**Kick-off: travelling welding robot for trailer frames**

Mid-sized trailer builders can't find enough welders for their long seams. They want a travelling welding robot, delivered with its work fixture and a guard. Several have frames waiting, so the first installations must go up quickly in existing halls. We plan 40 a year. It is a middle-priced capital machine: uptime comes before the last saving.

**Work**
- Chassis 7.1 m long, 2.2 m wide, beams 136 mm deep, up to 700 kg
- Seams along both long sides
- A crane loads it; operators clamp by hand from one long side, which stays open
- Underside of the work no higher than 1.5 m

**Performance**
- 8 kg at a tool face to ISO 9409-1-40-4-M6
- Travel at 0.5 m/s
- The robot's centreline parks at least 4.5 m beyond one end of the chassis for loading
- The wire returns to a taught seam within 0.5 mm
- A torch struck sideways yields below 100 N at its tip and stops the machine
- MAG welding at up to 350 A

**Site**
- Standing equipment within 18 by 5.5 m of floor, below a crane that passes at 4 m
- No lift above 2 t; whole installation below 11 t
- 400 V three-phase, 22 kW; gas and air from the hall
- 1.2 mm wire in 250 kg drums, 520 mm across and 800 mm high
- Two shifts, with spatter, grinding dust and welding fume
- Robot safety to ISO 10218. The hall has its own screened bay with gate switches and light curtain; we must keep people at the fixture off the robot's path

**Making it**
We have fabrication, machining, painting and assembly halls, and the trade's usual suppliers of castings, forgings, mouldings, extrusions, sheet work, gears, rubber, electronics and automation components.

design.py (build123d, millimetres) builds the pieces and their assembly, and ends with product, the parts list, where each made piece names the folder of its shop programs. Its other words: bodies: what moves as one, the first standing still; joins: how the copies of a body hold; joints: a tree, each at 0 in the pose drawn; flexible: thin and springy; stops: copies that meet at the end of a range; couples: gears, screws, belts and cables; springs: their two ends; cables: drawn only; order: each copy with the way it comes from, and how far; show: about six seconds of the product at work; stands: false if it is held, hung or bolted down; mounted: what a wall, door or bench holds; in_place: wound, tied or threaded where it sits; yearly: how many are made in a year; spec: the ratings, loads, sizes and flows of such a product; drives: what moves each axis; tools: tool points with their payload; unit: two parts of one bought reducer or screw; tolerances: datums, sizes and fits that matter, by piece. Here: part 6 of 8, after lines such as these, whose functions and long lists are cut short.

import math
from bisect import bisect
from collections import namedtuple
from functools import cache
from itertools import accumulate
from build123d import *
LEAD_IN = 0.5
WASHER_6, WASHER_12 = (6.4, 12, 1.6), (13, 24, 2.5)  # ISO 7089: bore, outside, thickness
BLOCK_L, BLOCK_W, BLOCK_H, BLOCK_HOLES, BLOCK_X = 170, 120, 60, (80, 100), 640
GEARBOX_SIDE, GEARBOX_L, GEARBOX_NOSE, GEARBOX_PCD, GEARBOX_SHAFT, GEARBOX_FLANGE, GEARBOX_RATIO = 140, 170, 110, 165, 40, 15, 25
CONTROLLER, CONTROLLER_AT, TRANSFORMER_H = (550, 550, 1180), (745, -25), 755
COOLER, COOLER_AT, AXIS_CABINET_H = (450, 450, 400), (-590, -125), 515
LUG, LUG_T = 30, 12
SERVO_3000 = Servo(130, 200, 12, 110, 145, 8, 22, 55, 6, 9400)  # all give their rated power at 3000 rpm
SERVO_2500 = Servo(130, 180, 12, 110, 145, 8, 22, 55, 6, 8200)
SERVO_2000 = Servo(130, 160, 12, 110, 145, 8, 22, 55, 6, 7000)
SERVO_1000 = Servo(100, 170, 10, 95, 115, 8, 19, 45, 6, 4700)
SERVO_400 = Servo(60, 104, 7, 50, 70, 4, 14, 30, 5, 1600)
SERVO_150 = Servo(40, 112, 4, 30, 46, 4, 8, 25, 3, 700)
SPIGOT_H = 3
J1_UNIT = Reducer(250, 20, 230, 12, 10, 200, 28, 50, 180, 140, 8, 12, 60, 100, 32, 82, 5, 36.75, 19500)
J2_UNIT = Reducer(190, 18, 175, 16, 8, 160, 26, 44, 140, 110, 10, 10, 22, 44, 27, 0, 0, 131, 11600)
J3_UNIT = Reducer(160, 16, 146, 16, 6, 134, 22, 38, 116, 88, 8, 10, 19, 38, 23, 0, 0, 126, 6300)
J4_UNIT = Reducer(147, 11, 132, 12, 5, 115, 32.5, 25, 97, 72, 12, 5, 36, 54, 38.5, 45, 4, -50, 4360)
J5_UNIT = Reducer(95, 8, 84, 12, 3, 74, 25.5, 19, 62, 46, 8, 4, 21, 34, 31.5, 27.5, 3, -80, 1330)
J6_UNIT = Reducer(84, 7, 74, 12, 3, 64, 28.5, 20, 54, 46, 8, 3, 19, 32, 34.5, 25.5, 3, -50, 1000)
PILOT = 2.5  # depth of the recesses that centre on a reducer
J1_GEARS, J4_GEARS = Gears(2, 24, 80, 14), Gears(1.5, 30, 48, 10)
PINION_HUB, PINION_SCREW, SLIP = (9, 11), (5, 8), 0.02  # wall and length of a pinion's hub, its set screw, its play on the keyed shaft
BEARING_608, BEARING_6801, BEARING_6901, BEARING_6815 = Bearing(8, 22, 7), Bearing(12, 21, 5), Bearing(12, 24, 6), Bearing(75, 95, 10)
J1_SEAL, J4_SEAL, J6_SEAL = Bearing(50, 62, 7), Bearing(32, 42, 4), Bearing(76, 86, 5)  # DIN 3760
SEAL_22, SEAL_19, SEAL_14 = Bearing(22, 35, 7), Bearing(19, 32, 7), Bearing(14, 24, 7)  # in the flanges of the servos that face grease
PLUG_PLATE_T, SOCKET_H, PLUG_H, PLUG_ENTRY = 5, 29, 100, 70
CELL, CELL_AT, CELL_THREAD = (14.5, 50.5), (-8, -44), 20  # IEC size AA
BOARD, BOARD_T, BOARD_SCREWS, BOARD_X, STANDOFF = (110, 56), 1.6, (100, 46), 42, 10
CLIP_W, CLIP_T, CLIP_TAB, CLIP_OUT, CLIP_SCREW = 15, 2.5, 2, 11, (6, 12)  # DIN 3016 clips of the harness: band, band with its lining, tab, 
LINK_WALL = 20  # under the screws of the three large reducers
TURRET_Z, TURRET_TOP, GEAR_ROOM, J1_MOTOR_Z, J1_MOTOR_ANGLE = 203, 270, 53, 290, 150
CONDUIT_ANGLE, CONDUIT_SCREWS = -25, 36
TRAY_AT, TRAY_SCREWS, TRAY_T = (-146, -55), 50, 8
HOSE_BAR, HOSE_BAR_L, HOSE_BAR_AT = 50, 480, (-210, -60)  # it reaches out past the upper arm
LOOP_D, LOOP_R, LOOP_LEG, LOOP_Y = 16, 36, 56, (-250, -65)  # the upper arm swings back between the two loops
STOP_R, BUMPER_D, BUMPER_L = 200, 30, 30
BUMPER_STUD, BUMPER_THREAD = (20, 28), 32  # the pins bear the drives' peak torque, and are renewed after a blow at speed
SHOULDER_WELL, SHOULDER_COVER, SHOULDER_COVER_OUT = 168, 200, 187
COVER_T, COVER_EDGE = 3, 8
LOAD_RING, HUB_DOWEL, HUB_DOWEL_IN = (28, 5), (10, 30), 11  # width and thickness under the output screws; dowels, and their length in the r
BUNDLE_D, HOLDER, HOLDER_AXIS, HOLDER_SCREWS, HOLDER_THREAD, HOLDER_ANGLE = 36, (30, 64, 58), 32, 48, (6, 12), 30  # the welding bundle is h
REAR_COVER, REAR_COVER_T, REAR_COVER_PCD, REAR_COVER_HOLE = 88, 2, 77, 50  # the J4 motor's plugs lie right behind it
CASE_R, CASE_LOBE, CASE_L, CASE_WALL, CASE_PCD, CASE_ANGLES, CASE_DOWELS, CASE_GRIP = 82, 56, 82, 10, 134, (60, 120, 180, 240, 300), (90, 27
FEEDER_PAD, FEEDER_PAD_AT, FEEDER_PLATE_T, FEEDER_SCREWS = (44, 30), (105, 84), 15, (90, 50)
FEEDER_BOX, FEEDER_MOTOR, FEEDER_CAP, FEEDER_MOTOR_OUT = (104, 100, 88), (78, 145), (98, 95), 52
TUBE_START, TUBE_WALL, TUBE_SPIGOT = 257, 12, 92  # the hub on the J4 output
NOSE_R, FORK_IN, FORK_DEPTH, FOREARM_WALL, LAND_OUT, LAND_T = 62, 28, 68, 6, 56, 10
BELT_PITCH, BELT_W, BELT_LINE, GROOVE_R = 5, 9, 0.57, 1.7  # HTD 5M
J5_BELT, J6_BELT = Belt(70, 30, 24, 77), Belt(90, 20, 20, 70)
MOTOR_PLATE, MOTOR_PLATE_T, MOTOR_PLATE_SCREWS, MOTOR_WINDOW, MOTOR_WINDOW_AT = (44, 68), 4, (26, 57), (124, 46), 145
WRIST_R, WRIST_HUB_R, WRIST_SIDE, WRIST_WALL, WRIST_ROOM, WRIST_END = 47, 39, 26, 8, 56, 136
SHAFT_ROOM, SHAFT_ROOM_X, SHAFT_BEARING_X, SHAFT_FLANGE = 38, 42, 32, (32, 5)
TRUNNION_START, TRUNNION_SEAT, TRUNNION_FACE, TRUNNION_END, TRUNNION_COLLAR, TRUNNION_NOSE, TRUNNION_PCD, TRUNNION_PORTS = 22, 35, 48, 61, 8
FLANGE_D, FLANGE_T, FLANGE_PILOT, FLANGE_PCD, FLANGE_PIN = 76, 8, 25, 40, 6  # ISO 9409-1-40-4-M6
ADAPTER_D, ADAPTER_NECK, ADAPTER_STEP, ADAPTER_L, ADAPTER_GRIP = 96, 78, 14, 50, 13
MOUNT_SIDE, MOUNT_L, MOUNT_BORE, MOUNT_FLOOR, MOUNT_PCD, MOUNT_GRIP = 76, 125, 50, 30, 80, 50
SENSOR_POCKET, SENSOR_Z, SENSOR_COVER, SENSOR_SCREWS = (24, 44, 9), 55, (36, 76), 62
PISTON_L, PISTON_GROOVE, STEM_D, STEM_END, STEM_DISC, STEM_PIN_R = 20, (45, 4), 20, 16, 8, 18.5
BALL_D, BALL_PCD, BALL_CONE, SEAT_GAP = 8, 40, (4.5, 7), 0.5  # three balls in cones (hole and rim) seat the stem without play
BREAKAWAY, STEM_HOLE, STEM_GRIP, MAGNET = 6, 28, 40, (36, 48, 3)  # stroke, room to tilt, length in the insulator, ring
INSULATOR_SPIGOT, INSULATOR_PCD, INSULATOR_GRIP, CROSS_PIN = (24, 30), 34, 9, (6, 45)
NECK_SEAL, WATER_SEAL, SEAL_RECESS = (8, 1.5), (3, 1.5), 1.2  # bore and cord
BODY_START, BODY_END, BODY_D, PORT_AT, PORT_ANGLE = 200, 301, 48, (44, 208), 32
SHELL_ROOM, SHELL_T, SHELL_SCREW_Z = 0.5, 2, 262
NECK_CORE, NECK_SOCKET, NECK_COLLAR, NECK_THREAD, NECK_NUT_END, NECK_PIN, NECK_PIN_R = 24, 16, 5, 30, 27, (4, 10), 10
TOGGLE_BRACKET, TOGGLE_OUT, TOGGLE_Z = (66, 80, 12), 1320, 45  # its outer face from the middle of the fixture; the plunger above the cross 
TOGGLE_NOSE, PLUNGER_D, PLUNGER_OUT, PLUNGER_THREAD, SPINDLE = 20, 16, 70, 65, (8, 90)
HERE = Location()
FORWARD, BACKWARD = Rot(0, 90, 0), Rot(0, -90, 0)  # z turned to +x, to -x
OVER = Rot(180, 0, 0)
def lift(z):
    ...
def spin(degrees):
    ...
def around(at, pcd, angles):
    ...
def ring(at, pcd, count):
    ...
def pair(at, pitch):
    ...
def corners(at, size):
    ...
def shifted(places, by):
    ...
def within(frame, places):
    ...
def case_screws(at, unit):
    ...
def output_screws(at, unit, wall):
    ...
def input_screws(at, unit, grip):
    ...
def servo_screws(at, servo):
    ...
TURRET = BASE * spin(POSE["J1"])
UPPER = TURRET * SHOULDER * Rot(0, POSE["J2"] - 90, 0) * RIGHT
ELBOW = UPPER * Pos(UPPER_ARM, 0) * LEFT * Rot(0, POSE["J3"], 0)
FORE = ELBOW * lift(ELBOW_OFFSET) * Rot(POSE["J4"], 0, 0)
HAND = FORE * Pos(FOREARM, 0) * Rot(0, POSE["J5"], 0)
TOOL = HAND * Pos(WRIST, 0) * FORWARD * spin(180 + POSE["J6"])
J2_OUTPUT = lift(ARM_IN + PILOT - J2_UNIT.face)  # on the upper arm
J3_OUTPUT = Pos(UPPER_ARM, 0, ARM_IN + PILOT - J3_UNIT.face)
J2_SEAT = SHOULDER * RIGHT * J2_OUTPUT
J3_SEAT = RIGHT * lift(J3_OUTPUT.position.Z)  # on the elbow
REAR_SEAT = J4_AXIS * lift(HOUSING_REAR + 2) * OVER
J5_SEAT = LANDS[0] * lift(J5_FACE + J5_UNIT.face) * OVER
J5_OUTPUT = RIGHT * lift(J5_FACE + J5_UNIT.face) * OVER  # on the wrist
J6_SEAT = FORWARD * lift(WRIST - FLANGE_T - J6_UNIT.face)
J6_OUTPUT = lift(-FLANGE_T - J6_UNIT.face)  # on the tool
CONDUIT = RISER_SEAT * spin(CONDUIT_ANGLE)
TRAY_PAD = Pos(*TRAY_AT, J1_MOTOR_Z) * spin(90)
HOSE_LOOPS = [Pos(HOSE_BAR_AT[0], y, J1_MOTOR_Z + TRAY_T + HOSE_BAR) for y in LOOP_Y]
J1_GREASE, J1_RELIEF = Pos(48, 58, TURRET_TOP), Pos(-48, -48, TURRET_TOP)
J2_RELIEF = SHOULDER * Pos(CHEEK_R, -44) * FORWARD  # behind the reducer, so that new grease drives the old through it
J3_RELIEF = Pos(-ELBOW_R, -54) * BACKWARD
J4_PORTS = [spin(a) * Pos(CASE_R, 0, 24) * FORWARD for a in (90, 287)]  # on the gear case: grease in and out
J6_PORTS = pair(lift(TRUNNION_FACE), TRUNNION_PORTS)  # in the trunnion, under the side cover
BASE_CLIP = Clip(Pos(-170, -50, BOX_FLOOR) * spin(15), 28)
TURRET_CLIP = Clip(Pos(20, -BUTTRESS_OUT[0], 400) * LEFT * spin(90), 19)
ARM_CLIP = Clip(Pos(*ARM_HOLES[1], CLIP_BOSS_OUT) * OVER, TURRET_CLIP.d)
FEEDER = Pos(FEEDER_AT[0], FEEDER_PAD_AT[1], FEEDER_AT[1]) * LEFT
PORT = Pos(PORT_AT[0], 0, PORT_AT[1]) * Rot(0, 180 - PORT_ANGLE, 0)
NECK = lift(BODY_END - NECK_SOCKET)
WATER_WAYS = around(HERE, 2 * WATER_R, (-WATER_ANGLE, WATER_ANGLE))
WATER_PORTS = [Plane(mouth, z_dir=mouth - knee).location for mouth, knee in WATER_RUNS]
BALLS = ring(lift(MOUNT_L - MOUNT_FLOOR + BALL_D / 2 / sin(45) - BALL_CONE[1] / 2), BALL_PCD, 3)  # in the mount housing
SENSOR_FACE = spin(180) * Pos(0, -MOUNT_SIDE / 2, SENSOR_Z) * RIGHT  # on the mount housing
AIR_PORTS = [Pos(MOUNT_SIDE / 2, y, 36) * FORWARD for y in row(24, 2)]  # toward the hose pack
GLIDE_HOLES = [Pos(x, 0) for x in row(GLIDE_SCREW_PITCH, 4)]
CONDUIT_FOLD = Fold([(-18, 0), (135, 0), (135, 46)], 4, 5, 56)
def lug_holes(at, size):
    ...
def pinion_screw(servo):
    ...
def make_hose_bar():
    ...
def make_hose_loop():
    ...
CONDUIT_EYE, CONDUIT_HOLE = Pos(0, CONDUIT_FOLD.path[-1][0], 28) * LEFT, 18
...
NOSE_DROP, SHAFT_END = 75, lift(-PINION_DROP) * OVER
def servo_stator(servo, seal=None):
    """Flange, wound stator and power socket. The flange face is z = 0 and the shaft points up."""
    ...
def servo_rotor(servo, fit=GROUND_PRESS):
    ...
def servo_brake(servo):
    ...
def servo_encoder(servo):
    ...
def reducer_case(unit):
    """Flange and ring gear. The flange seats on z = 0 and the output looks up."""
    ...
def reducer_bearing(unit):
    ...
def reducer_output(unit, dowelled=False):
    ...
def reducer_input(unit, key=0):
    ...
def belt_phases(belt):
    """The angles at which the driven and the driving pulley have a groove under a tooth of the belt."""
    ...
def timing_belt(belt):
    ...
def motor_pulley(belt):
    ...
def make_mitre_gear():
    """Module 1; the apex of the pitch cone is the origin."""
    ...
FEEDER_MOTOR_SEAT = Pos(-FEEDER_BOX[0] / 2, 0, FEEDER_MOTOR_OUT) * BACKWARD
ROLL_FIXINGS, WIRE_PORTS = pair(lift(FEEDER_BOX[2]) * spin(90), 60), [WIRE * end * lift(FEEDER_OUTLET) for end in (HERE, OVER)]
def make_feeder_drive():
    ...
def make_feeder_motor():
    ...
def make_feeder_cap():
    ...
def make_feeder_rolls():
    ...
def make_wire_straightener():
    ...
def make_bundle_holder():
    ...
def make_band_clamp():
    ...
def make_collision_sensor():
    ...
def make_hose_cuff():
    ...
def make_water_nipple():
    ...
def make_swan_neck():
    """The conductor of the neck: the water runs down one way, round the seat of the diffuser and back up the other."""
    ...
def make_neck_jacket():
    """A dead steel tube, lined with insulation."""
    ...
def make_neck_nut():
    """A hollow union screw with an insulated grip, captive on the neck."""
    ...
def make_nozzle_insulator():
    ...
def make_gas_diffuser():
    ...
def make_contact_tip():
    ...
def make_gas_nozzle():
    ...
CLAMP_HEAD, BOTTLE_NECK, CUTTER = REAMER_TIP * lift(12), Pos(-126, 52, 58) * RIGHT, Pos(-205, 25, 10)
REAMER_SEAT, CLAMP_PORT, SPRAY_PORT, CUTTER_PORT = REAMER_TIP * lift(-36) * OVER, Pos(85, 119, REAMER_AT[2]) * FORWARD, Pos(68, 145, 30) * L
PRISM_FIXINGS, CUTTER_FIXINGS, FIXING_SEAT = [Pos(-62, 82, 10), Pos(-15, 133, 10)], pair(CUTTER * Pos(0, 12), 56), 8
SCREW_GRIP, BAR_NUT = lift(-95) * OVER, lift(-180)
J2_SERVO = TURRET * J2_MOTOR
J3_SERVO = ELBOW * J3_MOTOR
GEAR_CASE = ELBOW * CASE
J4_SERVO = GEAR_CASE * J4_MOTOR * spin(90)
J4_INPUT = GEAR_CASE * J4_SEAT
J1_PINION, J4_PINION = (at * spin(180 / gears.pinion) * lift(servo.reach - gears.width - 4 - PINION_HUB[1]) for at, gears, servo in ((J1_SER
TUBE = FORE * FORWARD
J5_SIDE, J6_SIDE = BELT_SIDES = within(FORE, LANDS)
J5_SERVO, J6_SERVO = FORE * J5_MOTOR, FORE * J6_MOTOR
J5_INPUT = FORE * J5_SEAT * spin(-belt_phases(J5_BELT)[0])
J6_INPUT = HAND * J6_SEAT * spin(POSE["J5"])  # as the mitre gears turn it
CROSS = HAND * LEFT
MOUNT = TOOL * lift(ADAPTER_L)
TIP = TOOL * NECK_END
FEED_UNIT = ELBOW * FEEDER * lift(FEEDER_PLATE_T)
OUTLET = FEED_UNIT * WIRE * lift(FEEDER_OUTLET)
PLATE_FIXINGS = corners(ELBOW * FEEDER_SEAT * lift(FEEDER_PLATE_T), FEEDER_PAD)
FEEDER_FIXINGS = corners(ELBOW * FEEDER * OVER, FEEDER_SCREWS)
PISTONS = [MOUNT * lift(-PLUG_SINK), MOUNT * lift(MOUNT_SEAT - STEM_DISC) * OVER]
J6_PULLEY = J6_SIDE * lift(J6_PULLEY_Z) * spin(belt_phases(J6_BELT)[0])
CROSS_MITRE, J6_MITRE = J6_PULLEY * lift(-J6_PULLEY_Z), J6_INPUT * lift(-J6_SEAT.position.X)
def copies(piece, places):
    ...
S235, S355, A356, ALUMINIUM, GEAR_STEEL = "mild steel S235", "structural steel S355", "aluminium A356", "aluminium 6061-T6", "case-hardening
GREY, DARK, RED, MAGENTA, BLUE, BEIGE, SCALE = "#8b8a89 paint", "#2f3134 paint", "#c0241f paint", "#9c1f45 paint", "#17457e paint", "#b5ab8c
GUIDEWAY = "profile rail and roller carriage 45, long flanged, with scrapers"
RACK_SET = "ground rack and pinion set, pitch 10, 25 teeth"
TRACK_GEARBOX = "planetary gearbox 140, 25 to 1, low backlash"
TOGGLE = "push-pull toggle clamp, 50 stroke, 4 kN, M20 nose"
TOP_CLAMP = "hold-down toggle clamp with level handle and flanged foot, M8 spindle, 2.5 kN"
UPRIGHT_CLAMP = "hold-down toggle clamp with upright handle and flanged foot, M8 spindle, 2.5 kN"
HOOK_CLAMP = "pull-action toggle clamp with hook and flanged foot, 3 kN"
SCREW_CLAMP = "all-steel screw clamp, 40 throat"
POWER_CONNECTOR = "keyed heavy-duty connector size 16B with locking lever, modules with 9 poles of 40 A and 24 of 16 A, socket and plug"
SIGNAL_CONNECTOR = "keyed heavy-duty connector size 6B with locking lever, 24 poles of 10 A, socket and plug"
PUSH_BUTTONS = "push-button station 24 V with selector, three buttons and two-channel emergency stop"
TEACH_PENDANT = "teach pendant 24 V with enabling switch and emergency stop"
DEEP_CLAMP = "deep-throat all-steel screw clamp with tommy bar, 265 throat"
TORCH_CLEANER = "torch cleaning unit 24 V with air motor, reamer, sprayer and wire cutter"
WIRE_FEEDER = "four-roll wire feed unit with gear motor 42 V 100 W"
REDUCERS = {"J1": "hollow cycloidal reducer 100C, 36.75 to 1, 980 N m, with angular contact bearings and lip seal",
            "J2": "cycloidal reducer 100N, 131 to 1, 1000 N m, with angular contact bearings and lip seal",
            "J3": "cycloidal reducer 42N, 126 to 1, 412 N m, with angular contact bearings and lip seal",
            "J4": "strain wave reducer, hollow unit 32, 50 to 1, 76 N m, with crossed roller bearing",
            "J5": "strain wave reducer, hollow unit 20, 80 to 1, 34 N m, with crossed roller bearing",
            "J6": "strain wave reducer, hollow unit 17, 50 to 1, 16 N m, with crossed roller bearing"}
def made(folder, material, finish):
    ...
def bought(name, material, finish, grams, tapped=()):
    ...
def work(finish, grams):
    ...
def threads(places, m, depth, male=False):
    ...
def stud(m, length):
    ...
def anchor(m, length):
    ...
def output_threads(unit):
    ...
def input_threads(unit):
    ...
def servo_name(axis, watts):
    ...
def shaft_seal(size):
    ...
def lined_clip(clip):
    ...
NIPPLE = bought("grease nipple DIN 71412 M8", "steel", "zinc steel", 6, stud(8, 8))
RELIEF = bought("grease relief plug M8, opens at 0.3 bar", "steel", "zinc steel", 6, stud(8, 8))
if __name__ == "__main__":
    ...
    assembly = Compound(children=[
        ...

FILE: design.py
        TURRET * Pos(*HOSE_BAR_AT, J1_MOTOR_Z + TRAY_T + HOSE_BAR / 2) * spin(90) * make_hose_bar(),  # Hose bar-1
        *copies(make_hose_loop(), shifted(within(TURRET, HOSE_LOOPS), spin(90) * Pos(-LOOP_R, 0))),  # Hose loop
        TURRET * TURRET_CLIP.at * harness_clip(TURRET_CLIP.d),  # Turret cable clip-1
        TURRET * TURRET_CLIP.at * lift(CLIP_TAB) * cap_screw(*CLIP_SCREW),  # Turret clip screw-1
        TURRET * J1_GREASE * make_grease_nipple(),  # J1 grease nipple-1
        TURRET * J1_RELIEF * make_relief_plug(),  # J1 relief plug-1
        TURRET * J2_RELIEF * make_relief_plug(),  # J2 relief plug-1
        *copies(cap_screw(8, 20), pair(TURRET * TRAY_PAD * lift(TRAY_T), TRAY_SCREWS)),  # Hose arm screw
        TURRET * J2_SEAT * reducer_case(J2_UNIT),  # J2 reducer case-1
        TURRET * J2_SEAT * reducer_bearing(J2_UNIT),  # J2 output bearing-1
        UPPER * J2_OUTPUT * reducer_output(J2_UNIT, dowelled=True),  # J2 reducer output-1
        TURRET * J2_SEAT * spin(180) * reducer_input(J2_UNIT, SERVO_3000.key),  # J2 reducer input-1
        *copies(cap_screw(8, 35), case_screws(TURRET * J2_SEAT, J2_UNIT)),  # J2 case screw
        *copies(cap_screw(10, 40), output_screws(UPPER * J2_OUTPUT, J2_UNIT, LINK_WALL + LOAD_RING[1])),  # J2 output screw
        J2_SERVO * servo_stator(SERVO_3000, SEAL_22),  # J2 motor stator-1
        J2_SERVO * servo_rotor(SERVO_3000),  # J2 motor rotor-1
        J2_SERVO * servo_brake(SERVO_3000),  # J2 motor brake-1
        J2_SERVO * servo_encoder(SERVO_3000),  # J2 motor encoder-1
        *copies(cap_screw(8, 30), servo_screws(J2_SERVO, SERVO_3000)),  # J2 motor screw
        J2_SERVO * lift(SPIGOT_H - SEAL_22.width) * lip_seal(SEAL_22),  # J2 lip seal-1
        UPPER * make_upper_arm(),  # Upper arm-1
        *copies(pin(*HUB_DOWEL), [at for hub in HUBS for at in pair(UPPER * hub.output * lift(hub.unit.face - HUB_DOWEL_IN), hub.unit.out_pcd)]),  # Hub dowel
        UPPER * ARM_CLIP.at * harness_clip(ARM_CLIP.d),  # Arm cable clip-1
        UPPER * ARM_CLIP.at * lift(CLIP_TAB) * cap_screw(*CLIP_SCREW),  # Arm clip screw-1
        UPPER * WELL_FLOOR * make_j2_load_ring(),  # J2 load ring-1
        UPPER * HUBS[1].at * WELL_FLOOR * make_j3_load_ring(),  # J3 load ring-1
        TURRET * CONDUIT * make_conduit_bracket(),  # Conduit bracket-1
        TURRET * CONDUIT * CONDUIT_EYE * grommet(CONDUIT_HOLE, CONDUIT_FOLD.t),  # Grommet-1
        *copies(cap_screw(6, 16), pair(TURRET * CONDUIT * lift(CONDUIT_FOLD.t), CONDUIT_SCREWS)),  # Conduit screw
        *copies(make_grease_nipple(), [UPPER * hub.at * WELL_FLOOR for hub in HUBS]),  # Grease nipple
        UPPER * lift(SHOULDER_COVER_OUT) * make_shoulder_cover(),  # Shoulder cover-1
        UPPER * ELBOW_LID * make_elbow_cover(),  # Elbow cover-1
        UPPER * ELBOW_LID * HOLDER_SEAT * make_bundle_holder(),  # Bundle holder-1
        *copies(cap_screw(6, 12), shifted(within(UPPER * ELBOW_LID * HOLDER_SEAT, HOLDER_HOLES), lift(COVER_T))),  # Holder screw with thread lock
        *copies(button_screw(5, 12), [at for hub in HUBS for at in cover_screws(UPPER * hub.at * lift(hub.out + COVER_T), hub)]),  # Hub cover screw
        *copies(buffer(BUMPER_D, BUMPER_L, *BUMPER_STUD), within(UPPER, BUMPER_SEATS)),  # Arm bumper
        ELBOW * make_elbow_housing(),  # Elbow housing-1
        ELBOW * J3_RELIEF * make_relief_plug(),  # J3 relief plug-1
        ELBOW * REAR_SEAT * make_rear_cover(),  # Rear cover-1
        ELBOW * REAR_SEAT * lift(REAR_COVER_T) * make_rear_grommet(),  # Rear grommet-1
        *copies(button_screw(4, 10), ring(ELBOW * REAR_SEAT * lift(REAR_COVER_T), REAR_COVER_PCD, 4)),  # Rear cover screw
        ELBOW * J3_SEAT * reducer_case(J3_UNIT),  # J3 reducer case-1
        ELBOW * J3_SEAT * reducer_bearing(J3_UNIT),  # J3 output bearing-1
        UPPER * J3_OUTPUT * reducer_output(J3_UNIT, dowelled=True),  # J3 reducer output-1
        ELBOW * J3_SEAT * spin(180) * reducer_input(J3_UNIT, SERVO_1000.key),  # J3 reducer input-1
        *copies(cap_screw(6, 30), case_screws(ELBOW * J3_SEAT, J3_UNIT)),  # J3 case screw
        *copies(cap_screw(10, 40), output_screws(UPPER * J3_OUTPUT, J3_UNIT, LINK_WALL + LOAD_RING[1])),  # J3 output screw
        J3_SERVO * servo_stator(SERVO_1000, SEAL_19),  # J3 motor stator-1
        J3_SERVO * servo_rotor(SERVO_1000),  # J3 motor rotor-1
        J3_SERVO * servo_brake(SERVO_1000),  # J3 motor brake-1
        J3_SERVO * servo_encoder(SERVO_1000),  # J3 motor encoder-1
        *copies(cap_screw(8, 25), servo_screws(J3_SERVO, SERVO_1000)),  # J3 motor screw
        J3_SERVO * lift(SPIGOT_H - SEAL_19.width) * lip_seal(SEAL_19),  # J3 lip seal-1
        GEAR_CASE * make_gear_case(),  # Gear case-1
        GEAR_CASE * J4_PORTS[0] * make_grease_nipple(),  # J4 grease nipple-1
        GEAR_CASE * J4_PORTS[1] * make_relief_plug(),  # J4 relief plug-1
        *copies(cap_screw(6, 60), around(GEAR_CASE * lift(CASE_GRIP), CASE_PCD, CASE_ANGLES)),  # Gear case screw
        *copies(pin(6, 16), around(GEAR_CASE * lift(-8), CASE_PCD, CASE_DOWELS)),  # Gear case dowel
        J4_INPUT * reducer_case(J4_UNIT),  # J4 reducer case-1
        J4_INPUT * reducer_bearing(J4_UNIT),  # J4 output bearing-1

        TUBE * J4_OUTPUT * reducer_output(J4_UNIT),  # J4 reducer output-1
        J4_INPUT * reducer_input(J4_UNIT),  # J4 reducer input-1
        *copies(cap_screw(5, 20), case_screws(J4_INPUT, J4_UNIT)),  # J4 case screw
        *copies(cap_screw(5, 20), output_screws(TUBE * J4_OUTPUT, J4_UNIT, TUBE_WALL)),  # J4 output screw
        J4_INPUT * OVER * lift(J4_UNIT.end - PILOT) * make_j4_wheel(),  # J4 wheel-1
        *copies(cap_screw(4, 16), input_screws(J4_INPUT, J4_UNIT, J4_GEARS.width)),  # J4 wheel screw
        J4_SERVO * servo_stator(SERVO_400, SEAL_14),  # J4 motor stator-1
        J4_SERVO * spin(180 / J4_GEARS.pinion) * servo_rotor(SERVO_400, -SLIP),  # J4 motor rotor-1
        J4_SERVO * servo_brake(SERVO_400),  # J4 motor brake-1
        J4_SERVO * servo_encoder(SERVO_400),  # J4 motor encoder-1
        J4_SERVO * lift(SPIGOT_H - SEAL_14.width) * lip_seal(SEAL_14),  # J4 motor seal-1
        *copies(cap_screw(4, 16), servo_screws(J4_SERVO, SERVO_400)),  # J4 motor screw
        J4_PINION * make_j4_pinion(),  # J4 pinion-1
        J4_PINION * pinion_screw(SERVO_400) * set_screw(*PINION_SCREW),  # J4 pinion screw-1
        GEAR_CASE * lift(CASE_WALL - J4_SEAL.width) * lip_seal(J4_SEAL),  # J4 lip seal-1
        ELBOW * FEEDER * make_feeder_plate(),  # Feeder plate-1
        *copies(sleeve(*WASHER_6[:2], 0, WASHER_6[2]), PLATE_FIXINGS + FEEDER_FIXINGS),  # Feeder washer
        *copies(cap_screw(6, 30), shifted(PLATE_FIXINGS, lift(WASHER_6[2]))),  # Feeder plate screw
        FEED_UNIT * make_feeder_drive(),  # Feeder drive-1
        FEED_UNIT * FEEDER_MOTOR_SEAT * make_feeder_motor(),  # Feeder motor-1
        FEED_UNIT * FEEDER_MOTOR_SEAT * lift(FEEDER_MOTOR[1]) * make_feeder_cap(),  # Feeder encoder-1
        FEED_UNIT * make_feeder_rolls(),  # Feeder rolls-1
        *copies(cap_screw(6, 20), within(FEED_UNIT * lift(FIXING_SEAT), ROLL_FIXINGS)),  # Roll block screw
        FEED_UNIT * make_wire_straightener(),  # Wire straightener-1
        OUTLET * make_hose_cuff(),  # Feeder cuff-1
        *copies(cap_screw(6, 30), shifted(FEEDER_FIXINGS, lift(WASHER_6[2]))),  # Feeder screw
        TUBE * make_forearm_hub(),  # Forearm hub-1
        TUBE * make_j4_cable_tube(),  # J4 cable tube-1
        FORE * make_forearm(),  # Forearm-1
        *copies(sunk_screw(6, 25), within(TUBE, TUBE_SCREWS)),  # Tube screw
        FORE * J5_SEAT * reducer_case(J5_UNIT),  # J5 reducer case-1
        FORE * J5_SEAT * reducer_bearing(J5_UNIT),  # J5 output bearing-1
        HAND * J5_OUTPUT * reducer_output(J5_UNIT),  # J5 reducer output-1
        J5_INPUT * reducer_input(J5_UNIT),  # J5 reducer input-1
        *copies(cap_screw(3, 14), within(FORE, J5_CASE_SCREWS)),  # J5 case screw
        *copies(cap_screw(4, 16), output_screws(HAND * J5_OUTPUT, J5_UNIT, WRIST_WALL)),  # J5 output screw
        *copies(make_motor_plate(), [J5_SERVO, J6_SERVO]),  # Motor plate
        *copies(cap_screw(4, 10), [at for motor in (J5_SERVO, J6_SERVO) for at in corners(motor * lift(MOTOR_PLATE_T), MOTOR_PLATE_SCREWS)]),  # Motor plate screw
        J5_SERVO * servo_stator(SERVO_150),  # J5 motor stator-1
        J5_SERVO * spin(belt_phases(J5_BELT)[1]) * servo_rotor(SERVO_150),  # J5 motor rotor-1
        J5_SERVO * servo_brake(SERVO_150),  # J5 motor brake-1
        J5_SERVO * servo_encoder(SERVO_150),  # J5 motor encoder-1
        *copies(cap_screw(4, 8), servo_screws(J5_SERVO, SERVO_150)),  # J5 motor screw
        J5_SERVO * spin(belt_phases(J5_BELT)[1]) * motor_pulley(J5_BELT),  # J5 motor pulley-1
        J5_SIDE * lift(J5_BELT.out - BELT_W / 2) * timing_belt(J5_BELT),  # J5 belt-1
        J6_SERVO * servo_stator(SERVO_150),  # J6 motor stator-1
        J6_SERVO * spin(belt_phases(J6_BELT)[1]) * servo_rotor(SERVO_150),  # J6 motor rotor-1
        J6_SERVO * servo_brake(SERVO_150),  # J6 motor brake-1
        J6_SERVO * servo_encoder(SERVO_150),  # J6 motor encoder-1
        *copies(cap_screw(4, 8), servo_screws(J6_SERVO, SERVO_150)),  # J6 motor screw
        J6_SERVO * spin(belt_phases(J6_BELT)[1]) * motor_pulley(J6_BELT),  # J6 motor pulley-1
        J6_SIDE * lift(J6_BELT.out - BELT_W / 2) * timing_belt(J6_BELT),  # J6 belt-1
        J5_SIDE * lift(J5_PULLEY_Z) * spin(belt_phases(J5_BELT)[0]) * make_j5_pulley(),  # J5 pulley-1
        *copies(cap_screw(3, 10), input_screws(J5_INPUT, J5_UNIT, J5_PULLEY_GRIP)),  # J5 pulley screw
        *copies(make_cover_gasket(), shifted(BELT_SIDES, lift(LAND_OUT))),  # Cover gasket
        *copies(make_side_cover(), shifted(BELT_SIDES, lift(COVER_Z))),  # Side cover
        *copies(cap_screw(4, 16), [side * lift(COVER_Z) * at for side in BELT_SIDES for at in COVER_SCREWS]),  # Side cover screw
        CROSS_MITRE * make_cross_shaft(),  # Cross shaft-1
        CROSS * lift(TRUNNION_START) * inner_ring(BEARING_6901),  # Cross front bearing inner ring-1
        CROSS * lift(TRUNNION_START) * outer_ring(BEARING_6901),  # Cross front bearing outer ring-1
        CROSS * lift(OUTER_BEARING_Z) * inner_ring(BEARING_6801),  # Cross rear bearing inner ring-1
        CROSS * lift(OUTER_BEARING_Z) * outer_ring(BEARING_6801),  # Cross rear bearing outer ring-1
        J6_PULLEY * make_j6_pulley(),  # J6 pulley-1
        J6_PULLEY * Pos(-PULLEY_PIN[1] / 2, 0, PULLEY_FACE / 2) * FORWARD * pin(*PULLEY_PIN),  # Pulley pin-1
        CROSS_MITRE * make_mitre_gear(),  # Cross mitre gear-1
        CROSS_MITRE * MITRE_PIN * lift(1 - MITRE_HUB) * pin(2, 14),  # Cross gear pin-1
        J6_MITRE * make_mitre_gear(),  # J6 mitre gear-1
        J6_MITRE * MITRE_PIN * lift(1 - MITRE_HUB) * pin(2, 14),  # J6 gear pin-1
        J6_MITRE * make_j6_shaft(),  # J6 shaft-1
        J6_MITRE * lift(SHAFT_BEARING_X) * inner_ring(BEARING_608),  # J6 bearing inner ring-1
        J6_MITRE * lift(SHAFT_BEARING_X) * outer_ring(BEARING_608),  # J6 bearing outer ring-1
        HAND * make_wrist_body(),  # Wrist body-1
        CROSS * make_wrist_trunnion(),  # Wrist trunnion-1
        *copies(cap_screw(4, 30), within(CROSS, TRUNNION_SCREWS)),  # Trunnion screw
        CROSS * lift(TRUNNION_SEAT) * inner_ring(BEARING_6815),  # Fork bearing inner ring-1
        CROSS * lift(TRUNNION_SEAT) * outer_ring(BEARING_6815),  # Fork bearing outer ring-1
        CROSS * J6_PORTS[0] * make_grease_nipple(),  # J6 grease nipple-1
        CROSS * J6_PORTS[1] * make_relief_plug(),  # J6 relief plug-1
        HAND * J6_SEAT * reducer_case(J6_UNIT),  # J6 reducer case-1
        HAND * J6_SEAT * reducer_bearing(J6_UNIT),  # J6 output bearing-1
        TOOL * J6_OUTPUT * reducer_output(J6_UNIT),  # J6 reducer output-1
        J6_INPUT * reducer_input(J6_UNIT),  # J6 reducer input-1
        *copies(cap_screw(3, 14), case_screws(HAND * J6_SEAT, J6_UNIT)),  # J6 case screw
        *copies(cap_screw(3, 14), output_screws(TOOL * J6_OUTPUT, J6_UNIT, FLANGE_GRIP)),  # J6 output screw
        *copies(cap_screw(3, 10), input_screws(J6_INPUT, J6_UNIT, SHAFT_FLANGE[1])),  # J6 shaft screw
        HAND * FORWARD * lift(WRIST_END - LEAD_IN) * OVER * lip_seal(J6_SEAL),  # J6 lip seal-1
        TOOL * make_tool_flange(),  # Tool flange-1
        TOOL * Pos(FLANGE_PCD / 2, 0, -7) * pin(6, 14),  # Flange pin-1
        TOOL * make_torch_adapter(),  # Torch adapter-1
        *copies(cap_screw(6, 20), ring(TOOL * lift(ADAPTER_GRIP), FLANGE_PCD, 4)),  # Adapter screw
        TOOL * lift(ADAPTER_STEP + 4) * make_band_clamp(),  # Band clamp-1
        MOUNT * make_mount_housing(),  # Mount housing-1
        *copies(cap_screw(5, 60), ring(MOUNT * lift(MOUNT_GRIP), MOUNT_PCD, 4)),  # Mount screw
        PISTONS[0] * make_piston(),  # End plug-1
        PISTONS[0] * lift(PISTON_L / 2) * o_ring(PISTON_GROOVE[0], 3),  # Plug seal-1
        PISTONS[1] * make_piston(),  # Piston-1
        PISTONS[1] * lift(PISTON_L / 2) * o_ring(PISTON_GROOVE[0], 3),  # Piston seal-1
        PISTONS[1] * lift(PISTON_L) * sleeve(*MAGNET[:2], 0, MAGNET[2]),  # Piston magnet-1
        MOUNT * lift(SPRING_Z) * make_piston_spring(),  # Piston spring-1
        MOUNT * make_torch_stem(),  # Torch stem-1
        MOUNT * Pos(STEM_PIN_R, 0, MOUNT_SEAT - 7) * pin(4, 16),  # Stem pin-1
        *copies(Sphere(BALL_D / 2), within(MOUNT, BALLS)),  # Seat ball
        MOUNT * SENSOR_FACE * OVER * make_collision_sensor(),  # Collision sensor-1
        MOUNT * SENSOR_FACE * make_sensor_cover(),  # Sensor cover-1
        *copies(button_screw(4, 8), pair(MOUNT * SENSOR_FACE * lift(2) * spin(90), SENSOR_SCREWS)),  # Sensor cover screw
        *copies(make_air_fitting(), within(MOUNT, AIR_PORTS)),  # Air fitting
        TOOL * make_torch_insulator(),  # Torch insulator-1
        TOOL * CROSS_PIN_AT * lift(-(BODY_D + CROSS_PIN[1]) / 2) * pin(*CROSS_PIN),  # Insulator pin-1
        *copies(cap_screw(4, 20), within(TOOL, INSULATOR_SCREWS)),  # Insulator screw
        TOOL * make_torch_body(),  # Torch body-1
        TOOL * make_torch_shell(),  # Torch shell-1
        TOOL * SHELL_SCREW * lift(SHELL_T + 1) * button_screw(5, 8),  # Shell screw-1
        TOOL * NECK * lift(-SEAL_RECESS / 2) * o_ring(*NECK_SEAL),  # Neck seal-1
        *copies(o_ring(*WATER_SEAL), within(TOOL * NECK * lift(-SEAL_RECESS / 2), WATER_WAYS)),  # Water seal
        *copies(make_water_nipple(), within(TOOL, WATER_PORTS)),  # Water nipple
        TOOL * NECK * Pos(-NECK_PIN_R, 0, -6) * pin(*NECK_PIN),  # Neck pin-1
        TOOL * PORT * make_hose_cuff(),  # Hose cuff-1
        TOOL * NECK * make_swan_neck(),  # Swan neck-1
        TOOL * NECK * lift(NECK_NUT_END) * make_neck_jacket(),  # Neck jacket-1
        TOOL * NECK * make_neck_nut(),  # Neck nut-1
        TIP * make_nozzle_insulator(),  # Nozzle insulator-1
        TIP * make_gas_diffuser(),  # Gas diffuser-1
        TIP * make_contact_tip(),  # Contact tip-1
        TIP * make_gas_nozzle(),  # Gas nozzle-1
    ])

product = {
    "name": "Travelling cantilever welding robot",
    "yearly": 40,
    "pieces": {
        "Levelling plate": made("levelling_plate", S235, GREY),
        "Track anchor": anchor(20, 60),
        "Track anchor nut": {"bought": "ISO4032 M20"},
        "Sleeper": made("sleeper", S355, GREY),
        "Levelling screw": {"bought": "ISO4026 M16x25"},
        "Track beam": made("track_beam", S355, GREY),
        "Joint flange": made("joint_flange", S355, GREY),
        "Rail strip": made("rail_strip", S355, GREY),
        "Rack strip": made("rack_strip", S355, GREY),
        "Limit cam": made("limit_cam", S355, GREY),
        "Joint bolt": {"bought": "ISO4017 M16x50"},
        "Joint nut": {"bought": "ISO4032 M16"},
        "Joint dowel": {"bought": "ISO2338 16x30"},
        "Guide rail": bought(GUIDEWAY, "bearing steel", "ground steel", 21900),
        "End rail": bought(GUIDEWAY, "bearing steel", "ground steel", 10950),
        "Rail screw": {"bought": "ISO4762 M12x40"},
        "Rack": bought(RACK_SET, "hardened steel", "blackened steel", 5900),
        "Rack screw": {"bought": "ISO4762 M8x35"},
        "Rack pin": {"bought": "ISO2338 10x45"},
        "End stop": made("end_stop", S355, GREY),
        "End buffer": bought("polyurethane buffer 80 x 50, M12 stud", "rubber", "black rubber", 320, stud(12, 18)),
        "End stop bolt": {"bought": "ISO4017 M16x55"},
        "End stop nut": {"bought": "ISO4032 M16"},
        "Chain trough": made("chain_trough", "galvanised steel DX51D", "zinc steel"),
        "Trough screw": {"bought": "ISO10642 M5x12"},
        "Glide bar": bought("glide bar 30 x 20 for an energy chain trough, with M6 inserts", "HDPE", "black plastic", 1200, threads(GLIDE_HOLES, 6, 20)),
        "Glide screw": {"bought": "ISO7380 M6x20"},
        "Trough edging": bought("rubber edge grommet for 4 mm sheet", "rubber", "black rubber", 18),
        "Fixed chain bracket": bought("fixed end bracket of the energy chain, 160 x 64", "PA6-GF30", "black plastic", 110),
        "Fixed bracket screw": {"bought": "ISO4762 M5x10"},
        "Tread plate": made("tread_plate", "aluminium 5052-H32", "aluminium"),
        "Tread screw": {"bought": "ISO7380 M8x12"},
        "Pedestal plate": made("pedestal_plate", S235, DARK),
        "Pedestal hood": made("pedestal_hood", S235, DARK),
        "Pedestal side": made("pedestal_side", S235, DARK),
        "Pedestal anchor": anchor(20, 60),
        "Pedestal nut": {"bought": "ISO4032 M20"},
        "Lower chord": made("lower_chord", S235, BLUE),
        "Top chord": made("top_chord", S235, BLUE),
        "Truss tie": made("truss_tie", S235, BLUE),
        "Truss spine": made("truss_spine", S235, BLUE),
        "Truss post": made("truss_post", S235, BLUE),
        "Truss brace": made("truss_brace", S235, BLUE),
        "Cross bar": made("cross_bar", S235, BLUE),
        "Strut": made("strut", S235, BLUE),
        "Work stop": made("work_stop", S235, BLUE),
        "Clamp bracket": made("clamp_bracket", S235, GREY),
        "Toggle clamp": bought(TOGGLE, "steel", "zinc steel", 260, stud(TOGGLE_NOSE, TOGGLE_BRACKET[2] + 4) + threads([lift(-PLUNGER_OUT) * OVER], SPINDLE[0], PLUNGER_THREAD)),
        "Toggle lever": bought(TOGGLE, "steel", "#3fbf7f plastic", 160),
        "Clamp spindle": {"bought": "ISO4017 M8x90"},
        "Clamp riser": made("clamp_riser", S235, BLUE),
        "Clamp pad": made("clamp_pad", S235, BLUE),
        "Top clamp": bought(TOP_CLAMP, "steel", "zinc steel", 590),
        "Top clamp grip": bought(TOP_CLAMP, "PVC", "#3fbf7f plastic", 30),
        "Upright clamp": bought(UPRIGHT_CLAMP, "steel", "zinc steel", 650),
        "Upright clamp grip": bought(UPRIGHT_CLAMP, "PVC", "#3fbf7f plastic", 30),
        "Hook clamp": bought(HOOK_CLAMP, "steel", "zinc steel", 290),
        "Hook clamp grip": bought(HOOK_CLAMP, "PVC", "#3fbf7f plastic", 30),
        "Clamp screw": {"bought": "ISO4762 M6x12"},
        "Screw clamp": bought(SCREW_CLAMP, "steel", "zinc steel", 300),
        "Screw clamp grip": bought(SCREW_CLAMP, "PVC", "red plastic", 30),
        "Bar clamp": bought(DEEP_CLAMP, "steel", "zinc steel", 3700, threads([BAR_NUT], 20, 40)),
        "Bar clamp spindle": bought(DEEP_CLAMP, "steel", "zinc steel", 700, threads([BAR_NUT * lift(50)], 20, 150, True)),
        "Station arm": made("station_arm", S235, BLUE),
        "Station post": made("station_post", S235, BLUE),
        "Station hood": made("station_hood", S235, DARK),
        "Terminal box": bought("terminal box IP65 with 12 terminals, 24 V", "aluminium", "#5f605e paint", 550),
        "Button station": bought(PUSH_BUTTONS, "PC", "#e4e2da plastic", 700),
        "Stop button": bought(PUSH_BUTTONS, "PC", "red plastic", 60),
        "Push button": bought(PUSH_BUTTONS, "PC", "red plastic", 25),
        "Selector": bought(PUSH_BUTTONS, "PC", "black plastic", 20),
        "Station screw": {"bought": "ISO4762 M4x8"},
        "Chassis": work("#8a4a3c paint", 600000),
        "Chassis plate": work(SCALE, 25400),
        "Chassis saddle": work(SCALE, 3600),
        "Chassis gusset": work(SCALE, 2300),
        "Chassis fork": work(SCALE, 1050),
        "Chassis post": work("steel", 2400),
        "Lashing loop": work(SCALE, 180),
        "Work clamp": bought("welding return clamp 600 A", "brass", "brass", 600),
        "Guard foot": made("guard_foot", S235, BLUE),
        "Guard leg": made("guard_leg", S355, BLUE),
        "Guard panel": made("guard_panel", S235, BLUE),
        "Guard rail": made("guard_rail", S355, BLUE),
        "Guard strap": made("guard_strap", S235, BLUE),
        "Strap bolt": {"bought": "ISO4017 M12x25"},
        "Strap nut": {"bought": "ISO4032 M12"},
        "Guard anchor": anchor(12, 28),
        "Guard nut": {"bought": "ISO4032 M12"},
        "Guide block": bought(GUIDEWAY, "bearing steel", "ground steel", 4100, threads(corners(lift(BLOCK_H), BLOCK_HOLES), 12, 22)),
        "Deck": made("deck", S355, GREY),
        "Block screw": {"bought": "ISO4762 M12x45"},
        "Drive seat": made("drive_seat", S355, "blackened steel"),
        "Seat washer": {"bought": "ISO7089 M12"},  # 300 HV: it bridges the slot
        "Seat screw": {"bought": "ISO4762 M12x40"},
        "Push block": made("push_block", S235, "zinc steel"),
        "Push block screw": {"bought": "ISO4762 M12x45"},
        "Mesh screw": {"bought": "ISO4017 M10x45"},
        "Gearbox case": bought(TRACK_GEARBOX, "steel", "#3b5f8a paint", 12000, threads(ring(lift(GEARBOX_L) * spin(45), SERVO_2000.pcd, 4), 8, 22)),
        "Gearbox output": bought(TRACK_GEARBOX, "alloy steel", "bright steel", 4500, threads([SHAFT_END], 12, 28)),
        "Gearbox input": bought(TRACK_GEARBOX, "alloy steel", "bright steel", 900),
        "Gearbox screw": {"bought": "ISO4762 M10x30"},
        "Track pinion": bought(RACK_SET, "hardened steel", "ground steel", 850),
        "Pinion washer": made("pinion_washer", S235, "zinc steel"),
        "Pinion screw": {"bought": "ISO4762 M12x25"},
        "Track motor stator": bought(servo_name("Track", 2000), "steel", "black paint", 0.55 * SERVO_2000.grams),
        "Track motor rotor": bought(servo_name("Track", 2000), "steel", "bright steel", 0.22 * SERVO_2000.grams),
        "Track motor brake": bought(servo_name("Track", 2000), "steel", "#2a2b2e paint", 0.18 * SERVO_2000.grams),
        "Track motor encoder": bought(servo_name("Track", 2000), "aluminium", RED, 0.05 * SERVO_2000.grams),
        "Track motor screw": {"bought": "ISO4762 M8x25"},
        "Limit switch": bought("inductive safety limit switch 24 V, two channels", "PBT", "yellow plastic", 90),
        "Limit switch screw": {"bought": "ISO4762 M5x35"},
        "Lubricator": bought("central grease lubricator 24 V, 400 cm3", "PA6", "black plastic", 1200),
        "Lubricator screw": {"bought": "ISO4762 M5x16"},
        "Chain arm": made("chain_arm", S235, GREY),
        "Chain arm screw": {"bought": "ISO4762 M12x25"},
        "Moving chain bracket": bought("moving end bracket of the energy chain, 160 x 64", "PA6-GF30", "black plastic", 110),
        "Moving bracket screw": {"bought": "ISO4762 M5x10"},
        "Deck earth lug": bought("ring cable lug M8", "copper", "copper", 2),
        "Deck earth screw": {"bought": "ISO4762 M8x16"},
        "Column foot": made("column_foot", S355, GREY),
        "Column bolt": {"bought": "ISO4017 M24x70"},
        "Column dowel": {"bought": "ISO2338 20x60"},
        "Post side": made("post_side", S355, GREY),
        "Slope side": made("slope_side", S355, GREY),
        "Boom side": made("boom_side", S355, GREY),
        "Post diaphragm": made("post_diaphragm", S355, GREY),
        "Knee diaphragm": made("knee_diaphragm", S355, GREY),
        "Lower diaphragm": made("lower_diaphragm", S355, GREY),
        "Upper diaphragm": made("upper_diaphragm", S355, GREY),
        "Neck diaphragm": made("neck_diaphragm", S355, GREY),
        "Boom diaphragm": made("boom_diaphragm", S355, GREY),
        "Outer skin": made("outer_skin", S355, GREY),
        "Inner skin": made("inner_skin", S355, GREY),
        "Window edging": bought("rubber edge grommet for 12 mm plate", "rubber", "black rubber", 45),
        "Boom edging": bought("rubber edge grommet for 10 mm plate", "rubber", "black rubber", 38),
        "Nose grommet": bought("rubber grommet 58 x 64 for 10 mm plate", "rubber", "black rubber", 11),
        "Head top": made("head_top", S355, GREY),
        "Head bolt": {"bought": "ISO4017 M12x30"},
        "Head cheek": made("head_cheek", S355, GREY),
        "Head web": made("head_web", S355, GREY),
        "Arm plate": made("arm_plate", S355, GREY),
        "Pendant cradle": made("pendant_cradle", S235, "black paint"),
        "Cradle cheek": made("cradle_cheek", S235, "black paint"),
        "Pendant": bought(TEACH_PENDANT, "PC-ABS", "black plastic", 900),
        "Pendant screen": bought(TEACH_PENDANT, "glass", "white plastic", 90),
        "Cleaner shelf": made("cleaner_shelf", S235, GREY),
        "Cleaner frame": bought(TORCH_CLEANER, "steel", "#a9adb0 paint", 5800, threads(PRISM_FIXINGS + CUTTER_FIXINGS, 6, 10) + threads([REAMER_SEAT], 30, 18) + threads([BOTTLE_NECK], 24, 18)),
        "Cleaner clamp": bought(TORCH_CLEANER, "aluminium", RED, 2400, threads([CLAMP_PORT], 16, 17) + threads([SPRAY_PORT], 12, 16)),
        "Clamp cylinder": bought(TORCH_CLEANER, "aluminium", "#7f93b8 paint", 250, stud(16, 12)),
        "Cleaner motor": bought(TORCH_CLEANER, "steel", "black paint", 1600, threads([lift(-23)], 30, 13, True)),
        "Cleaner reamer": bought(TORCH_CLEANER, "hardened steel", "steel", 50),
        "Spray bottle": bought(TORCH_CLEANER, "PET", "#7f9a8f plastic", 450, stud(24, 13)),
        "Spray head": bought(TORCH_CLEANER, "brass", "brass", 250, stud(12, 12)),
        "Wire cutter": bought(TORCH_CLEANER, "aluminium", RED, 1400, threads([CUTTER_PORT], 16, 17)),
        "Cutter cylinder": bought(TORCH_CLEANER, "aluminium", "#4a4f50 paint", 400, stud(16, 12)),
        "Cleaner block screw": {"bought": "ISO4762 M6x16"},
        "Cleaner screw": {"bought": "ISO4762 M8x20"},
        "Bearer": made("bearer", S235, GREY),
        "Bearer bolt": {"bought": "ISO4017 M12x30"},
        "Right platform": made("right_platform", S235, GREY),
        "Left platform": made("left_platform", S235, GREY),
        "Drum stop": made("drum_stop", S235, GREY),
        "Transformer": bought("three-phase transformer 400 V to 200 V, 25 kVA, with fuses, in its cabinet", "steel", BEIGE, 160000, threads(lug_holes(lift(TRANSFORMER_H), CONTROLLER), 8, LUG_T)),
        "Controller": bought("robot controller 200 V 22 kVA: breaker, processor, safety board, seven servo drivers, 24 V brake supply, 350 A welding inverter", "steel", BEIGE, 135000),
        "Axis cabinet": bought("auxiliary cabinet 24 V with gas and air valves, 5 bar regulator, pressure switch and flow monitors", "steel", GREY, 45000, threads(lug_holes(lift(AXIS_CABINET_H), COOLER), 8, LUG_T)),
        "Cooler": bought("torch water cooler 200 V 400 W", "steel", "#2b6f9e paint", 32000),
        "Cabinet screw": {"bought": "ISO4762 M8x20"},
        "Stack screw": {"bought": "ISO4762 M8x20"},
        "Wire drum": bought("drum of 250 kg welding wire 1.2 mm", "card", "#b9793c paint", 260000),
        "Drum hood": bought("pay-off hood for a 520 mm drum", "HDPE", "black plastic", 2500),
        "Base": made("base", "cast iron", "#54575b paint"),
        "Base bolt": {"bought": "ISO4762 M16x45"},
        "Base dowel": {"bought": "ISO2338 12x36"},
        "Connector plate": made("connector_plate", S235, "#54575b paint"),
        "Connector plate screw": {"bought": "ISO4762 M5x16"},
        "Base connector": bought(POWER_CONNECTOR, "aluminium", "#a9adb0 paint", 270),
        "Base plug": bought(POWER_CONNECTOR, "aluminium", "#a9adb0 paint", 350),
        "Signal connector": bought(SIGNAL_CONNECTOR, "aluminium", "#a9adb0 paint", 170),
        "Signal plug": bought(SIGNAL_CONNECTOR, "aluminium", "#a9adb0 paint", 210),
        "Cell holder": bought("sealed panel holder for one AA cell, M20", "PA6", "black plastic", 14, threads([lift(8)], CELL_THREAD, 6, True) + stud(CELL_THREAD, 14)),
        "Cell holder nut": bought("lock nut M20 of the panel holder", "PA6", "black plastic", 1, threads([lift(5)], CELL_THREAD, 5)),
        "Backup cell": bought("primary lithium thionyl chloride cell ER14505, 3.6 V 2.6 Ah", "steel", "purple plastic", 18),
        "Cell holder cap": bought("screw cap M20 of the panel holder", "PA6", "black plastic", 4, threads([lift(8)], CELL_THREAD, 6)),
        "Connector screw": {"bought": "ISO4762 M4x10"},
        "Arm earth lug": bought("ring cable lug M5", "copper", "copper", 1),
        "Arm earth screw": {"bought": "ISO4762 M5x6"},
        "Standoff": bought("hexagon standoff M3 x 10, male and female", "brass", "brass", 2, stud(3, PLUG_PLATE_T) + threads([lift(STANDOFF)], 3, 7)),
        "Battery board": made("battery_board", "FR4", "green plastic"),
        "Board screw": {"bought": "ISO4762 M3x6"},
        "J1 cable tube": made("j1_cable_tube", ALUMINIUM, "aluminium"),
        "Cable tube screw": {"bought": "ISO4762 M5x16"},
        "Base cable clip": lined_clip(BASE_CLIP),
        "Base clip screw": {"bought": "ISO4762 M6x12"},
        "J1 stop buffer": bought("stop pin 30 x 30, class 12.9 core in a polyurethane sleeve, M20 stud", "alloy steel", "black rubber", 150, stud(*BUMPER_STUD)),
        "Turret": made("turret", A356, DARK),
        "J1 reducer case": bought(REDUCERS["J1"], "alloy steel", "grey steel", 0.44 * J1_UNIT.grams),
        "J1 output bearing": bought(REDUCERS["J1"], "bearing steel", "ground steel", 0.06 * J1_UNIT.grams),
        "J1 reducer output": bought(REDUCERS["J1"], "alloy steel", "bright steel", 0.42 * J1_UNIT.grams, output_threads(J1_UNIT)),
        "J1 reducer input": bought(REDUCERS["J1"], "alloy steel", "bright steel", 0.08 * J1_UNIT.grams, input_threads(J1_UNIT)),
        "J1 case screw": {"bought": "ISO4762 M10x40"},
        "J1 output screw": {"bought": "ISO4762 M12x35"},
        "J1 wheel": made("j1_wheel", GEAR_STEEL, "ground steel"),
        "J1 wheel screw": {"bought": "ISO4762 M5x20"},
        "J1 motor stator": bought(servo_name("J1", 2500), "steel", "black paint", 0.55 * SERVO_2500.grams),
        "J1 motor rotor": bought(servo_name("J1", 2500), "steel", "bright steel", 0.22 * SERVO_2500.grams),
        "J1 motor brake": bought(servo_name("J1", 2500), "steel", "#2a2b2e paint", 0.18 * SERVO_2500.grams),
        "J1 motor encoder": bought(servo_name("J1", 2500), "aluminium", DARK, 0.05 * SERVO_2500.grams),
        "J1 motor seal": bought(servo_name("J1", 2500), "rubber NBR", "black rubber", 9),
        "J1 motor screw": {"bought": "ISO4762 M8x30"},
        "J1 pinion": made("j1_pinion", GEAR_STEEL, "ground steel"),
        "J1 pinion screw": {"bought": "ISO4026 M5x8"},
        "J1 lip seal": shaft_seal(J1_SEAL),
        "Hose arm": made("hose_arm", S235, "black paint"),
        "Hose bar": made("hose_bar", S235, "black paint"),
        "Hose loop": made("hose_loop", S235, "black paint"),
        "Turret cable clip": lined_clip(TURRET_CLIP),
        "Turret clip screw": {"bought": "ISO4762 M6x12"},
        "J1 grease nipple": NIPPLE,
        "J1 relief plug": RELIEF,
        "J2 relief plug": RELIEF,
        "Hose arm screw": {"bought": "ISO4762 M8x20"},
        "Conduit bracket": made("conduit_bracket", S235, "black paint"),
        "Grommet": bought("rubber grommet 12 x 18 for 4 mm sheet", "rubber", "black rubber", 2),
        "Conduit screw": {"bought": "ISO4762 M6x16"},
        "J2 reducer case": bought(REDUCERS["J2"], "alloy steel", "grey steel", 0.47 * J2_UNIT.grams),

        "J2 output bearing": bought(REDUCERS["J2"], "bearing steel", "ground steel", 0.08 * J2_UNIT.grams),
        "J2 reducer output": bought(REDUCERS["J2"], "alloy steel", "bright steel", 0.42 * J2_UNIT.grams, output_threads(J2_UNIT)),
        "J2 reducer input": bought(REDUCERS["J2"], "alloy steel", "bright steel", 0.03 * J2_UNIT.grams),
        "J2 case screw": {"bought": "ISO4762 M8x35"},
        "J2 output screw": {"bought": "ISO4762 M10x40"},
        "J2 motor stator": bought(servo_name("J2", 3000), "steel", "black paint", 0.55 * SERVO_3000.grams),
        "J2 motor rotor": bought(servo_name("J2", 3000), "steel", "bright steel", 0.22 * SERVO_3000.grams),
        "J2 motor brake": bought(servo_name("J2", 3000), "steel", "#2a2b2e paint", 0.18 * SERVO_3000.grams),
        "J2 motor encoder": bought(servo_name("J2", 3000), "aluminium", DARK, 0.05 * SERVO_3000.grams),
        "J2 motor screw": {"bought": "ISO4762 M8x30"},
        "J2 lip seal": bought(servo_name("J2", 3000), "rubber NBR", "black rubber", 9),
        "Upper arm": made("upper_arm", A356, RED),
        "Hub dowel": {"bought": "ISO2338 10x30"},
        "Arm cable clip": lined_clip(ARM_CLIP),
        "Arm clip screw": {"bought": "ISO4762 M6x12"},
        "J2 load ring": made("j2_load_ring", "wear steel 450 HB", "blackened steel"),
        "J3 load ring": made("j3_load_ring", "wear steel 450 HB", "blackened steel"),
        "Grease nipple": NIPPLE,
        "Shoulder cover": made("shoulder_cover", "aluminium 5052-H32", RED),
        "Elbow cover": made("elbow_cover", "aluminium 5052-H32", RED),
        "Hub cover screw": {"bought": "ISO7380 M5x12"},
        "Bundle holder": bought("cable clamp for a 36 mm dress pack, with latching lid and two M6 brass inserts", "PA6", "black plastic", 90, threads(HOLDER_HOLES, *HOLDER_THREAD)),
        "Holder screw with thread lock": {"bought": "ISO4762 M6x12"},
        "Arm bumper": bought("stop pin 30 x 30, class 12.9 core in a polyurethane sleeve, M20 stud", "alloy steel", "black rubber", 150, stud(*BUMPER_STUD)),
        "Elbow housing": made("elbow_housing", A356, RED),
        "J3 relief plug": RELIEF,
        "Rear cover": made("rear_cover", "aluminium 5052-H32", RED),
        "Rear grommet": bought("split cable entry grommet with strain relief, 50 for 2 mm sheet, six leads", "rubber", "black rubber", 14),
        "Rear cover screw": {"bought": "ISO7380 M4x10"},
        "J3 reducer case": bought(REDUCERS["J3"], "alloy steel", "grey steel", 0.47 * J3_UNIT.grams),
        "J3 output bearing": bought(REDUCERS["J3"], "bearing steel", "ground steel", 0.08 * J3_UNIT.grams),
        "J3 reducer output": bought(REDUCERS["J3"], "alloy steel", "bright steel", 0.42 * J3_UNIT.grams, output_threads(J3_UNIT)),
        "J3 reducer input": bought(REDUCERS["J3"], "alloy steel", "bright steel", 0.03 * J3_UNIT.grams),
        "J3 case screw": {"bought": "ISO4762 M6x30"},
        "J3 output screw": {"bought": "ISO4762 M10x40"},
        "J3 motor stator": bought(servo_name("J3", 1000), "steel", "black paint", 0.55 * SERVO_1000.grams),
        "J3 motor rotor": bought(servo_name("J3", 1000), "steel", "bright steel", 0.22 * SERVO_1000.grams),
        "J3 motor brake": bought(servo_name("J3", 1000), "steel", "#2a2b2e paint", 0.18 * SERVO_1000.grams),
        "J3 motor encoder": bought(servo_name("J3", 1000), "aluminium", RED, 0.05 * SERVO_1000.grams),
        "J3 motor screw": {"bought": "ISO4762 M8x25"},
        "J3 lip seal": bought(servo_name("J3", 1000), "rubber NBR", "black rubber", 8),
        "Gear case": made("gear_case", ALUMINIUM, RED),
        "J4 grease nipple": NIPPLE,
        "J4 relief plug": RELIEF,
        "Gear case screw": {"bought": "ISO4762 M6x60"},
        "Gear case dowel": {"bought": "ISO2338 6x16"},
        "J4 reducer case": bought(REDUCERS["J4"], "alloy steel", "grey steel", 0.59 * J4_UNIT.grams),
        "J4 output bearing": bought(REDUCERS["J4"], "bearing steel", "ground steel", 0.06 * J4_UNIT.grams),
        "J4 reducer output": bought(REDUCERS["J4"], "alloy steel", "bright steel", 0.24 * J4_UNIT.grams, output_threads(J4_UNIT)),
        "J4 reducer input": bought(REDUCERS["J4"], "alloy steel", "bright steel", 0.11 * J4_UNIT.grams, input_threads(J4_UNIT)),
        "J4 case screw": {"bought": "ISO4762 M5x20"},
        "J4 output screw": {"bought": "ISO4762 M5x20"},
        "J4 wheel": made("j4_wheel", GEAR_STEEL, "ground steel"),
        "J4 wheel screw": {"bought": "ISO4762 M4x16"},
        "J4 motor stator": bought(servo_name("J4", 400), "steel", "black paint", 0.55 * SERVO_400.grams),
        "J4 motor rotor": bought(servo_name("J4", 400), "steel", "bright steel", 0.22 * SERVO_400.grams),
        "J4 motor brake": bought(servo_name("J4", 400), "steel", "#2a2b2e paint", 0.18 * SERVO_400.grams),
        "J4 motor encoder": bought(servo_name("J4", 400), "aluminium", RED, 0.05 * SERVO_400.grams),
        "J4 motor seal": bought(servo_name("J4", 400), "rubber NBR", "black rubber", 6),
        "J4 motor screw": {"bought": "ISO4762 M4x16"},
        "J4 pinion": made("j4_pinion", GEAR_STEEL, "ground steel"),
        "J4 pinion screw": {"bought": "ISO4026 M5x8"},
        "J4 lip seal": shaft_seal(J4_SEAL),
        "Feeder plate": made("feeder_plate", "phenolic laminate", "#3a3c40 plastic"),
        "Feeder washer": {"bought": "ISO7089 M6"},
        "Feeder plate screw": {"bought": "ISO4762 M6x30"},
        "Feeder drive": bought(WIRE_FEEDER, "aluminium", RED, 1700, threads(corners(OVER, FEEDER_SCREWS) + ROLL_FIXINGS, 6, 18) + threads([FEEDER_MOTOR_SEAT], 30, 18)),
        "Feeder motor": bought(WIRE_FEEDER, "steel", "black paint", 1800, threads([HERE, lift(FEEDER_MOTOR[1]) * OVER], 30, 15, True)),
        "Feeder encoder": bought(WIRE_FEEDER, "PA6-GF30", "#e0352c plastic", 250, threads([OVER], 30, 18)),
        "Feeder rolls": bought(WIRE_FEEDER, "aluminium", MAGENTA, 1100, threads(WIRE_PORTS, 16, 15)),
        "Roll block screw": {"bought": "ISO4762 M6x20"},
        "Wire straightener": bought(WIRE_FEEDER, "aluminium", "aluminium", 450, threads(WIRE_PORTS[1:], 16, 12, True)),
        "Feeder cuff": bought("hose pack connection M16 for the feeder, 350 A", "brass", "#27407f plastic", 160, stud(16, 12)),
        "Feeder screw": {"bought": "ISO4762 M6x30"},
        "Forearm hub": made("forearm_hub", ALUMINIUM, RED),
        "J4 cable tube": made("j4_cable_tube", ALUMINIUM, "aluminium"),
        "Forearm": made("forearm", A356, RED),
        "Tube screw": {"bought": "ISO10642 M6x25"},
        "J5 reducer case": bought(REDUCERS["J5"], "alloy steel", "grey steel", 0.59 * J5_UNIT.grams),
        "J5 output bearing": bought(REDUCERS["J5"], "bearing steel", "ground steel", 0.06 * J5_UNIT.grams),
        "J5 reducer output": bought(REDUCERS["J5"], "alloy steel", "bright steel", 0.24 * J5_UNIT.grams, output_threads(J5_UNIT)),
